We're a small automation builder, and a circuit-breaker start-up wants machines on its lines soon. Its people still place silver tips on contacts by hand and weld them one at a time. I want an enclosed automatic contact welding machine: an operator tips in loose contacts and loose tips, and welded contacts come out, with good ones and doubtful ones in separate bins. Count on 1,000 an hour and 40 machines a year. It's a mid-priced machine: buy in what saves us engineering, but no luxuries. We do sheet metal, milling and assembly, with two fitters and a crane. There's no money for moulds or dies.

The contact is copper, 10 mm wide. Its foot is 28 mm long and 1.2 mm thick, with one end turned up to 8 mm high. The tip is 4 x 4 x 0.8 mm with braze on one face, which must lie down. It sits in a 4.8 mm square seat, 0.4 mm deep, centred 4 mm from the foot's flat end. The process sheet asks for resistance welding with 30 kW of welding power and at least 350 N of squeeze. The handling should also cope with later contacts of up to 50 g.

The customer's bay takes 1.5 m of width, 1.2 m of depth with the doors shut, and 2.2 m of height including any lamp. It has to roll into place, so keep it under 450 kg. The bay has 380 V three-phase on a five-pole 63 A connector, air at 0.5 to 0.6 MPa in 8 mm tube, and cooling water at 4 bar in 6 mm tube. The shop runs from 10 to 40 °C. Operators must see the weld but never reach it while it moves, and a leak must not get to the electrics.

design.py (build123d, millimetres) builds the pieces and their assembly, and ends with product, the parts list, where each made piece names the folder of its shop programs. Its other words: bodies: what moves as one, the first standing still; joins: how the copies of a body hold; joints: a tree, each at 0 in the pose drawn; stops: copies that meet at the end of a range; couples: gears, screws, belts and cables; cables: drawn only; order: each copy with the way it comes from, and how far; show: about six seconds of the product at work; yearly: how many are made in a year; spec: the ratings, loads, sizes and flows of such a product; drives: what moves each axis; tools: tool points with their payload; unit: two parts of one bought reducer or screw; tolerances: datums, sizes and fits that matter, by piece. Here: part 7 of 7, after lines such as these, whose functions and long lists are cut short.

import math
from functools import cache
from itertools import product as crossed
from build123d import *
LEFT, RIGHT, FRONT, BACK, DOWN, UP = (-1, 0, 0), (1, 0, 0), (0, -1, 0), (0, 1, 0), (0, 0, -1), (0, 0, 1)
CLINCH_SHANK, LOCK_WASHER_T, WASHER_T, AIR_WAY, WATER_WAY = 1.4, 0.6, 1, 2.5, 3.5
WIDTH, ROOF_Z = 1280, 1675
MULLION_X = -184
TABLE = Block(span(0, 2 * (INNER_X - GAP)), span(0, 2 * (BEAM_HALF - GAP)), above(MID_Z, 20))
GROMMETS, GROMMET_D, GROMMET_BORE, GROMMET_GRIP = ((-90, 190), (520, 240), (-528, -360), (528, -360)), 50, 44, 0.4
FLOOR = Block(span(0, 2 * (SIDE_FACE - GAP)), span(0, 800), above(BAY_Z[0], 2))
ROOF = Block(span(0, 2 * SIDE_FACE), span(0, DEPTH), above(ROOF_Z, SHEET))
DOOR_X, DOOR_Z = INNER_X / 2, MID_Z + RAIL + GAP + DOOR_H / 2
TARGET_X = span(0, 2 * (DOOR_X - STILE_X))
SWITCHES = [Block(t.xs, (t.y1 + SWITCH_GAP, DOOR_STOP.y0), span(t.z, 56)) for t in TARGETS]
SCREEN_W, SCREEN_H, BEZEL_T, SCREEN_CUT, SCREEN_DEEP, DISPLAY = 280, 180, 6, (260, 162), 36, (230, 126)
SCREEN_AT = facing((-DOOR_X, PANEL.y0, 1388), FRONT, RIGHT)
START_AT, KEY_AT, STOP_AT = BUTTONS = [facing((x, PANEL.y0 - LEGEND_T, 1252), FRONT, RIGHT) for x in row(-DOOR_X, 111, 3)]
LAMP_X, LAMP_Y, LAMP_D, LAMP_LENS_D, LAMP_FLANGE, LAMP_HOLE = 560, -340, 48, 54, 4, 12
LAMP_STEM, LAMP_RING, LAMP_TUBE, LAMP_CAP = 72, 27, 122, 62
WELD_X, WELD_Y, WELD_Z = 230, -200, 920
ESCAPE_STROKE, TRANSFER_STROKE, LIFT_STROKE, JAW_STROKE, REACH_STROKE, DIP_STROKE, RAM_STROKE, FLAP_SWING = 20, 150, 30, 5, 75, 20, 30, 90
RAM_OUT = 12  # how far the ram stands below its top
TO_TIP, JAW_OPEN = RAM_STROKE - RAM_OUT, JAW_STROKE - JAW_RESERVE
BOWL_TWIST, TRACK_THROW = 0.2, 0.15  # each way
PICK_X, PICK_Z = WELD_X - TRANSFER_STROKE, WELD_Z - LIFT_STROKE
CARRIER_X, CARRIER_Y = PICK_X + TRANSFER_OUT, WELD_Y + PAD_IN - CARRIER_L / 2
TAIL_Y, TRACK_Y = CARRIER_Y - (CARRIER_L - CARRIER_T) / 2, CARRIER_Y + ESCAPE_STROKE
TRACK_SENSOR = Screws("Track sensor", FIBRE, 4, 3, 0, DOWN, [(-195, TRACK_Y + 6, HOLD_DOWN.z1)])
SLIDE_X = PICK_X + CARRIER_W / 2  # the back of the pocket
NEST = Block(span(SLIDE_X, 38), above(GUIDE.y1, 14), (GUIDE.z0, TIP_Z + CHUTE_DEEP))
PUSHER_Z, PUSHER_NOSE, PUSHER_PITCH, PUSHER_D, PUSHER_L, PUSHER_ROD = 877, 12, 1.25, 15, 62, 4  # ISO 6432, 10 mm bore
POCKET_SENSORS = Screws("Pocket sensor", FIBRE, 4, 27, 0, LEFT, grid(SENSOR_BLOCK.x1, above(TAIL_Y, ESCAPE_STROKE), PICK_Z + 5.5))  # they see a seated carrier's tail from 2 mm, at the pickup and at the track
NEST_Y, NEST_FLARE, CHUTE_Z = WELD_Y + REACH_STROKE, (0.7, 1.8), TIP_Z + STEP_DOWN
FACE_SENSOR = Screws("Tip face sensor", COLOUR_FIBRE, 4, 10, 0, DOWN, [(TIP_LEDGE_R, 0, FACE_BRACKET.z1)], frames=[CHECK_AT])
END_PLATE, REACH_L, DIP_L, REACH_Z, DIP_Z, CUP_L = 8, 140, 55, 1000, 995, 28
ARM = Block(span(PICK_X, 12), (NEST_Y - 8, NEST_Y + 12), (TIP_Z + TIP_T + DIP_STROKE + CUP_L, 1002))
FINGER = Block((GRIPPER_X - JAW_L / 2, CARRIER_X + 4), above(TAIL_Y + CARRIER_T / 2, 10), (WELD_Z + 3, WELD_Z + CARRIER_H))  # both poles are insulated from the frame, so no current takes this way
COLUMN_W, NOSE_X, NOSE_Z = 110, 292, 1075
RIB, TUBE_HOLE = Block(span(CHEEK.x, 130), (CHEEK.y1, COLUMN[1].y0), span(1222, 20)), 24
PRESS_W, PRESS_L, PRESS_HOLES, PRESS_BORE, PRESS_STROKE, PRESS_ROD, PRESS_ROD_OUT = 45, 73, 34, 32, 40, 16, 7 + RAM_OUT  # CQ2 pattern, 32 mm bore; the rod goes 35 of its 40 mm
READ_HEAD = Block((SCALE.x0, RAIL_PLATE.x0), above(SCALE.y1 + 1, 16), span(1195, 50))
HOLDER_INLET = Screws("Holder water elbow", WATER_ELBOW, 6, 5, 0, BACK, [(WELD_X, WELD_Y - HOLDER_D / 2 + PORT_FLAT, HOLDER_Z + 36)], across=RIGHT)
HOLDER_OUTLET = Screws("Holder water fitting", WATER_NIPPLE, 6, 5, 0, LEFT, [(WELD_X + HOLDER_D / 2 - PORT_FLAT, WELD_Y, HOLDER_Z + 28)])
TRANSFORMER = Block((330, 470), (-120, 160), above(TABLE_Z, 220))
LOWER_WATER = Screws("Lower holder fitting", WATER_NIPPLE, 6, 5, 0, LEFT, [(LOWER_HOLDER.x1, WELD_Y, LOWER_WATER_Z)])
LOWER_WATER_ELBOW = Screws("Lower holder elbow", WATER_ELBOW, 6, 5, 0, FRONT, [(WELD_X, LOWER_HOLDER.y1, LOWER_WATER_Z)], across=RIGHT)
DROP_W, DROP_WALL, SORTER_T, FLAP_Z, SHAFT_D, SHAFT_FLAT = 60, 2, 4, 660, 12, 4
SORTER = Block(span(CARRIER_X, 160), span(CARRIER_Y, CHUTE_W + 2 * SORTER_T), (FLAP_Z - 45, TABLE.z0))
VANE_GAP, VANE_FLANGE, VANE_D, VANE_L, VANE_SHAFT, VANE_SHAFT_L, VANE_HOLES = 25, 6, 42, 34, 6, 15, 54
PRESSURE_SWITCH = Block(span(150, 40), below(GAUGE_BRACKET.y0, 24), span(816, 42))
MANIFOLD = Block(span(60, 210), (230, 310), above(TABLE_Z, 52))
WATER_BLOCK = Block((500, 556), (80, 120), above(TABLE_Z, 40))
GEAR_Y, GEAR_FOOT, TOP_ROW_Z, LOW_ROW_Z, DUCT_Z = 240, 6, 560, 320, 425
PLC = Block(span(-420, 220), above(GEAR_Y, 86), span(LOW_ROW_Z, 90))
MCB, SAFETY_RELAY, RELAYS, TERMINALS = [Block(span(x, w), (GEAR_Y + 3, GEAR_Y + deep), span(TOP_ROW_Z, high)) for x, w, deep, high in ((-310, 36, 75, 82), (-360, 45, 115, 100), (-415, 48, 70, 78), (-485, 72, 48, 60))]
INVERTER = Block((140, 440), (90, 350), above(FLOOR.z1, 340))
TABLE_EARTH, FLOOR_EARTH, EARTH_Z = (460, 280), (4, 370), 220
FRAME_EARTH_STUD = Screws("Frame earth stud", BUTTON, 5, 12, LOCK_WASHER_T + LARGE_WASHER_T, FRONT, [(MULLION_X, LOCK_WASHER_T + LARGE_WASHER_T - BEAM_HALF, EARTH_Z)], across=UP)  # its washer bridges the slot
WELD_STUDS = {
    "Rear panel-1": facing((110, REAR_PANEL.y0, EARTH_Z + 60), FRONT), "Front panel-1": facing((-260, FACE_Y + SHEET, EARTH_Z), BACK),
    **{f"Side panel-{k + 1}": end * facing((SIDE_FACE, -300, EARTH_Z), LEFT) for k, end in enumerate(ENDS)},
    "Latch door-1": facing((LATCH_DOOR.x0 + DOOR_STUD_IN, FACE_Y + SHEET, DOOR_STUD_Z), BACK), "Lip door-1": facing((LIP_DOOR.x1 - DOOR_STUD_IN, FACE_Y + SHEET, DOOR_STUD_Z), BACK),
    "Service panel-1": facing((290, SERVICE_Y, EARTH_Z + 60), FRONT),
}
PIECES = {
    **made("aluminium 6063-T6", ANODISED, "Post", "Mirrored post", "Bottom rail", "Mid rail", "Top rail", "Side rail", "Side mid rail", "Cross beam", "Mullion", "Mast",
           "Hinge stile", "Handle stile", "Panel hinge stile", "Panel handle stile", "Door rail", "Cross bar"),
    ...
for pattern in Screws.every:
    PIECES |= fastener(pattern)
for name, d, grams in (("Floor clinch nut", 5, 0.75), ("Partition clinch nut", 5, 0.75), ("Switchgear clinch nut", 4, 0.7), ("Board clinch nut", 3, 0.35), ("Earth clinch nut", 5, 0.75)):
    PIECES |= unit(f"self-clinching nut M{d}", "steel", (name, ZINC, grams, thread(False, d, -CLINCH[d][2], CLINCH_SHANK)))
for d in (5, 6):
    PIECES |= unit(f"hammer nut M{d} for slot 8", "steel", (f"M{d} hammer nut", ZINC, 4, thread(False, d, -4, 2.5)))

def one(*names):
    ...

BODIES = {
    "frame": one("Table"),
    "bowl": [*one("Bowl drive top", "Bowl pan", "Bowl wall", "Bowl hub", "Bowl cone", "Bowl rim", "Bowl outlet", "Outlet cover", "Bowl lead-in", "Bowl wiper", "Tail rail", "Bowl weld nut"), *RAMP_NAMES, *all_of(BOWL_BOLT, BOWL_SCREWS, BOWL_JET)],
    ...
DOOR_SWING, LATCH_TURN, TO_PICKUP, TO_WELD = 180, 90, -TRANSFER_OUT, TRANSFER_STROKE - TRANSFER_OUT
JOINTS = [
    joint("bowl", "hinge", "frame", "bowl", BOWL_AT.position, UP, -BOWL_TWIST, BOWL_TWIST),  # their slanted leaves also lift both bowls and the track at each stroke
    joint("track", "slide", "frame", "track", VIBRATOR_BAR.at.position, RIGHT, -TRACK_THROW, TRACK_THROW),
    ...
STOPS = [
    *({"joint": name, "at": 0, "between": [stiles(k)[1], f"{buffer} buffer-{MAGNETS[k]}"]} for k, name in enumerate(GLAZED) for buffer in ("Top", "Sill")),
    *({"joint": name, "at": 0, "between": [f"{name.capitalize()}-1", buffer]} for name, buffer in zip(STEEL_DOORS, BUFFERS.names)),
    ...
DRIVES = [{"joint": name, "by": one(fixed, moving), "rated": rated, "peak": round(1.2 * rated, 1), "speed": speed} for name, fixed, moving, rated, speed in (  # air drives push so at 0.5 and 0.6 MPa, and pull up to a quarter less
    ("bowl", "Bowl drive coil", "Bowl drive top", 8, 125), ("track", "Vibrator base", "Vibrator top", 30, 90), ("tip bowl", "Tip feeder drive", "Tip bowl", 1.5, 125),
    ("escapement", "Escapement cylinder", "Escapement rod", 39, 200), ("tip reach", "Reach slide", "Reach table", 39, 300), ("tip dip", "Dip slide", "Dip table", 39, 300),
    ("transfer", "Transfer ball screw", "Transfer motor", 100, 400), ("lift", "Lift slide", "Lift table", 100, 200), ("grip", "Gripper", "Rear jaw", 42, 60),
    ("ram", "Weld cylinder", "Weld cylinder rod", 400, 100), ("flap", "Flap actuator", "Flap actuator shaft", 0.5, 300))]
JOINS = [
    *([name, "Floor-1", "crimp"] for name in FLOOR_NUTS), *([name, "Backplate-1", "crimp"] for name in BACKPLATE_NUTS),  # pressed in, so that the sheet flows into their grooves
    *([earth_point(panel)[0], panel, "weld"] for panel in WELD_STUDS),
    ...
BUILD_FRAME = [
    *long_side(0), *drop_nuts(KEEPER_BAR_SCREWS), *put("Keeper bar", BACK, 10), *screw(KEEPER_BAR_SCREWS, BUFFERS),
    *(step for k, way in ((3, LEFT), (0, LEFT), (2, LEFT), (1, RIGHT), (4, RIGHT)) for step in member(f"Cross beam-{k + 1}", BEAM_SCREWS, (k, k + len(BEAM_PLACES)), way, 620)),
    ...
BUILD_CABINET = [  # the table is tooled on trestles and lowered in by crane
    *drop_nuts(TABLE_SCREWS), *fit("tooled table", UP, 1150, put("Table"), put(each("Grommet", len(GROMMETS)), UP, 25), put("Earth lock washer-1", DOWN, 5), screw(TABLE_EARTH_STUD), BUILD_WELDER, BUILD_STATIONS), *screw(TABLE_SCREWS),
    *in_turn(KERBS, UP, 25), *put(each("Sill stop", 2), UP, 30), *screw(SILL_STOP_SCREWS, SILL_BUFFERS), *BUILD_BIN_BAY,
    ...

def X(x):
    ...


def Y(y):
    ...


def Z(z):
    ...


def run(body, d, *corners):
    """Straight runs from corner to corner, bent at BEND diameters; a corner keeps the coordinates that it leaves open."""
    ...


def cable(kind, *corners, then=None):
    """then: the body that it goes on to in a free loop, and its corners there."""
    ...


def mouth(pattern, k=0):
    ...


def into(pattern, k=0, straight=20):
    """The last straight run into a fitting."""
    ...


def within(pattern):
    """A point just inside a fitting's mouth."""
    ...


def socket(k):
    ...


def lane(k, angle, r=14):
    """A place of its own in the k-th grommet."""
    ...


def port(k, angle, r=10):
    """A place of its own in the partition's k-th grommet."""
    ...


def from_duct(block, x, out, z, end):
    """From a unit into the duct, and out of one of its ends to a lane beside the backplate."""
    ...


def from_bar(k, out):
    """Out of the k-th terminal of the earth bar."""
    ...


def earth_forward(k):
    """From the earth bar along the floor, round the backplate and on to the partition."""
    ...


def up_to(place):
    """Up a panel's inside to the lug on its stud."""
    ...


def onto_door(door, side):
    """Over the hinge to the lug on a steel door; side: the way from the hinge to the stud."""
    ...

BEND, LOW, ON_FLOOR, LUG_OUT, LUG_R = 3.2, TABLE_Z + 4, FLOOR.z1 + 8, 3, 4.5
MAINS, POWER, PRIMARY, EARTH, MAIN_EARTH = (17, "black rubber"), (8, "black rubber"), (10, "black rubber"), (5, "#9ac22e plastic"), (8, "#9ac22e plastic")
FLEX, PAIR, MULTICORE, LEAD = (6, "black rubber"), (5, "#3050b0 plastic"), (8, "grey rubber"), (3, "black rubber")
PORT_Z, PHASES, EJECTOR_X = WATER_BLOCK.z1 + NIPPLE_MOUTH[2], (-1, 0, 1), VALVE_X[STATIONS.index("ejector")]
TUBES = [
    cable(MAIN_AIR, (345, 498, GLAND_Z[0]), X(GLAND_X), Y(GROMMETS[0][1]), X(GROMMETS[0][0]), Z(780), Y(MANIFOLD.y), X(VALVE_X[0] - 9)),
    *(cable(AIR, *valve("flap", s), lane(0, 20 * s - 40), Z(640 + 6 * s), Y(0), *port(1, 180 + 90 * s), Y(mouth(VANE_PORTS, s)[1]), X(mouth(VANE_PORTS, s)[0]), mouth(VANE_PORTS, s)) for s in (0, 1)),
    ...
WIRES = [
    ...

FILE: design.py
    cable(LEAD, *socket(3), X(20), (137, 110, 950), Z(REACH_Z), Y(25)),
    cable(LEAD, *socket(4), X(-30), Z(LOW + 15), (SLIDE_X - 25, NEST.y1 + 30, None), Z(PUSHER_Z - 25), X(SLIDE_X), Z(PUSHER_Z - 5.6)),
    cable(LEAD, *socket(5), X(-150), (40, 150, None), Z(930), then=("tip bowl", *into(FACE_SENSOR, 0, 15))),
    cable(LEAD, *socket(6), X(-14), Z(LOW + 15), (45, -128, None), X(196), Z(mouth(POCKET_SENSORS)[2] - 11), Y(-246), X(134), (None, TAIL_Y, mouth(POCKET_SENSORS)[2]), mouth(POCKET_SENSORS)),
    cable(LEAD, *socket(6), X(-22), Z(LOW + 15), (42, -132, None), X(134), Z(mouth(POCKET_SENSORS, 1)[2]), Y(mouth(POCKET_SENSORS, 1)[1]), mouth(POCKET_SENSORS, 1)),
    cable(LEAD, *socket(7), X(-175), (mouth(TRACK_SENSOR)[0], -90, 900), then=("track", *into(TRACK_SENSOR, 0, 10))),
    cable(LEAD, *socket(8), X(-50), (-6, 160, None), Z(LOW + 20), (45, -124, None), X(187), Y(-392), Z(LOW), X(PRESSURE_SWITCH.x), (None, PRESSURE_SWITCH.y, 775), Z(PRESSURE_SWITCH.z0)),
    cable(LEAD, *socket(9), lane(0, 85), Z(655), Y(10), *port(1, 90), Y(-86), X(CARRIER_X), Z(FLAP_Z - 10), Y(SORTER.y1 + VANE_GAP + VANE_L)),
    cable(LEAD, *socket(10), (-160, 335, None), Z(LOW + 5), X(483), Y(-105), Z(925), Y(WELD_Y), X(RIB.x - 6), Z(1290), (RIB.x + 24, None, 1350), Z(1432), (330, WELD_Y - 14, None), X(WELD_X + PRESS_W / 2)),
    cable(LEAD, *socket(11), (-150, 322, None), X(EJECTOR_X - 6), Z(782), Y(MANIFOLD.y1)),
    cable(LEAD, (260, READ_HEAD.y + 4, READ_HEAD.z - 15), Z(NOSE_Z - 9), Y(-141), X(430), Z(TRANSFORMER.z1 + 3), Y(150), lane(1, 75), Z(520), X(340), Z(INVERTER.z1)),
    cable(LEAD, (WATER_BLOCK.x, WATER_BLOCK.y1, 755), Y(135), Z(795), lane(1, 270), Z(510), X(320), Z(INVERTER.z1)),
    cable(PAIR, (TRANSFORMER.x, TRANSFORMER.y1, 800), Y(200), lane(1, 0, 0), Z(500), X(300), Z(INVERTER.z1)),
    cable(MULTICORE, *from_duct(PLC, -440, 40, -8, -580), Y(170), *port(0, 120), Y(GROMMETS[2][1]), lane(2, 180, 10), Z(1040), then=("panel door", (-505, -414, 1170), Z(SCREEN_AT.position.Z), X(-DOOR_X - SCREEN_CUT[0] / 2 + 1))),
    cable(PAIR, *from_duct(SAFETY_RELAY, -360, 55, 10, -572), Y(180), *port(0, 180), Y(GROMMETS[2][1]), lane(2, 0, 10), Z(1040), then=("panel door", (-490, -405, 1170), Z(1210), X(STOP_AT.position.X), Z(1232))),
    *({"d": LEAD[0], "finish": LEAD[1], "through": run("panel door", LEAD[0], (b.position.X, -412, 1272), Z(SCREEN_AT.position.Z - SCREEN_CUT[1] / 2 + 1))} for b in (START_AT, KEY_AT)),  # they run on to the PLC in the screen's multicore
    cable(PAIR, *from_duct(SAFETY_RELAY, -340, 55, 14, 122), Y(50), *port(2, 100), lane(3, 180, 10), Z(1590), (490, SWITCHES[1].y, None), X(TARGET_X[1]), Z(SWITCHES[1].z1)),
    *(cable(LEAD, (s * TARGET_X[0], s * SWITCHES[0].y, SWITCHES[0].z0), Z(SWITCHES[0].z0 - 15), X(s * TARGET_X[1]), Z(SWITCHES[0].z0)) for s in (1, -1)),
    cable(LEAD, (TARGET_X[0], SWITCHES[0].y, SWITCHES[0].z1), Z(1590), X(-60), Y(-395), Z(ROOF_Z - 8), Y(395), Z(1590), Y(-SWITCHES[0].y), X(TARGET_X[0]), Z(SWITCHES[0].z1)),
    cable(PAIR, *from_duct(PLC, -400, 54, -14, 130), Y(40), *port(2, 30), lane(3, 90, 10), Z(1560), (LAMP_X, LAMP_Y, 1620), Z(ROOF.z1 + LAMP_STEM - 10)),
    cable(MAIN_EARTH, *from_bar(13, 100), X(110), Z(540), Y(400), X(458)),
    cable(MAIN_EARTH, *from_bar(12, 40), X(INVERTER.x0)),
    cable(MAIN_EARTH, *from_bar(11, 85), X(100), Z(625), X(450), lane(1, 105), Z(790), X(440), Y(TRANSFORMER.y1)),
    cable(EARTH, *from_bar(10, 75), X(90), Z(658), Y(TABLE_EARTH[1]), X(TABLE_EARTH[0] - LUG_R), Z(TABLE.z0 - 2)),
    cable(EARTH, *from_bar(0, 30), X(-550), Z(TOP_ROW_Z), X(TERMINALS.x0)),
    cable(EARTH, *from_bar(1, 60), Z(ON_FLOOR), *up_to(WELD_STUDS["Side panel-2"])),
    cable(EARTH, *earth_forward(2), *port(0, 240), Y(-120), Z(ON_FLOOR), X(WELD_STUDS["Front panel-1"].position.X), *up_to(WELD_STUDS["Front panel-1"])),
    cable(EARTH, *earth_forward(3), *port(0, 300), Y(-110), Z(ON_FLOOR), X(MULLION_X), *up_to(FRAME_EARTH_STUD.places[0] * Pos(0, 0, -LOCK_WASHER_T / 2))),
    cable(EARTH, *earth_forward(4), *port(0, 0), Y(-100), Z(ON_FLOOR), X(-172), Y(-385), Z(520), (-130, None, 560), then=onto_door("latch door", 1)),
    cable(EARTH, *earth_forward(5), *port(2, 220), Y(-110), Z(ON_FLOOR), X(560), Y(-365), Z(520), (540, None, 560), then=onto_door("lip door", -1)),
    cable(EARTH, *earth_forward(6), *port(2, 300), Y(-100), Z(ON_FLOOR), X(570), Y(WELD_STUDS["Side panel-1"].position.Y), *up_to(WELD_STUDS["Side panel-1"])),
    cable(EARTH, *from_bar(7, 95), Z(FLOOR.z1 + LUG_OUT), (FLOOR_EARTH[0], FLOOR_EARTH[1] - LUG_R, None)),
    *(cable(EARTH, *from_bar(8 + k, 140 - 15 * k), Z(170), X(WELD_STUDS[panel].position.X), *up_to(WELD_STUDS[panel])) for k, panel in enumerate(one("Rear panel", "Service panel"))),
]

product = {
    "name": "Automatic contact welding machine",
    "yearly": 40,
    "pieces": PIECES,
    "bodies": BODIES,
    "joins": JOINS,
    "joints": JOINTS,
    "stops": STOPS,
    "couples": [{"follows": "front jaw", "drive": "grip", "ratio": 1, "between": one("Front jaw", "Rear jaw"), "unit": True}],
    "drives": DRIVES,
    "tools": [{"on": "Rear finger-1", "at": [CARRIER_X, TAIL_Y, FINGER.z], "payload_kg": 0.05}, {"on": "Suction cup-1", "at": [PICK_X, NEST_Y, ARM.z0 - CUP_L], "payload_kg": 0.001}],
    "cables": TUBES + WIRES,  # the supply rails are listed above WIRES
    "tolerances": {"together": [["Escapement stand", "Escapement guide"], *(["Table", foot] for foot in ("Escapement stand", "Tip stand", "Transfer leg"))]},  # each station is lined up, then reamed and dowelled
    "order": BUILD_FRAME + BUILD_CABINET,
    "show": [
        {"move": {"transfer": TO_WELD, "ram": -RAM_OUT, "escapement": ESCAPE_STROKE, "tip dip": DIP_STROKE, "bowl": BOWL_TWIST, "tip bowl": BOWL_TWIST, "track": TRACK_THROW}, "seconds": 0.7},
        {"move": {"tip dip": 0, "bowl": -BOWL_TWIST, "tip bowl": -BOWL_TWIST, "track": -TRACK_THROW}, "seconds": 0.3},
        {"move": {"ram": TO_TIP, "tip reach": REACH_STROKE}, "seconds": 0.7},
        {"move": {"tip dip": DIP_STROKE}, "light": True, "seconds": 0.5},
        {"move": {"ram": -RAM_OUT, "tip dip": 0}, "seconds": 0.5},
        {"move": {"tip reach": 0, "flap": FLAP_SWING}, "seconds": 0.5},
        {"move": {"transfer": 0}, "seconds": 0.5},
        {"move": {"grip": JAW_OPEN}, "seconds": 0.3},
        {"move": {"transfer": TO_PICKUP, "grip": 0, "flap": 0}, "seconds": 0.5},
        {"move": {"lift": LIFT_STROKE}, "seconds": 0.5},
        {"move": {"lift": 0, "bowl": 0, "tip bowl": 0, "track": 0}, "seconds": 0.5},
        {"move": {"transfer": 0, "escapement": 0, "ram": 0}, "seconds": 0.5},
    ],
    "spec": {"size": [WIDTH, None, 1960], "grams": 370000, "volts": 380, "watts": 30000,
             "loads": [{"on": "Lower electrode-1", "newtons": 540, "way": list(DOWN)}],  # the cylinder at 0.6 MPa, and the ram's weight
             "flows": [{"of": "water", "bar": 4, "in": within(a), "out": within(b), "bore": 3} for a, b in ((LOWER_WATER, LOWER_WATER_ELBOW), (HOLDER_INLET, HOLDER_OUTLET))]},
}
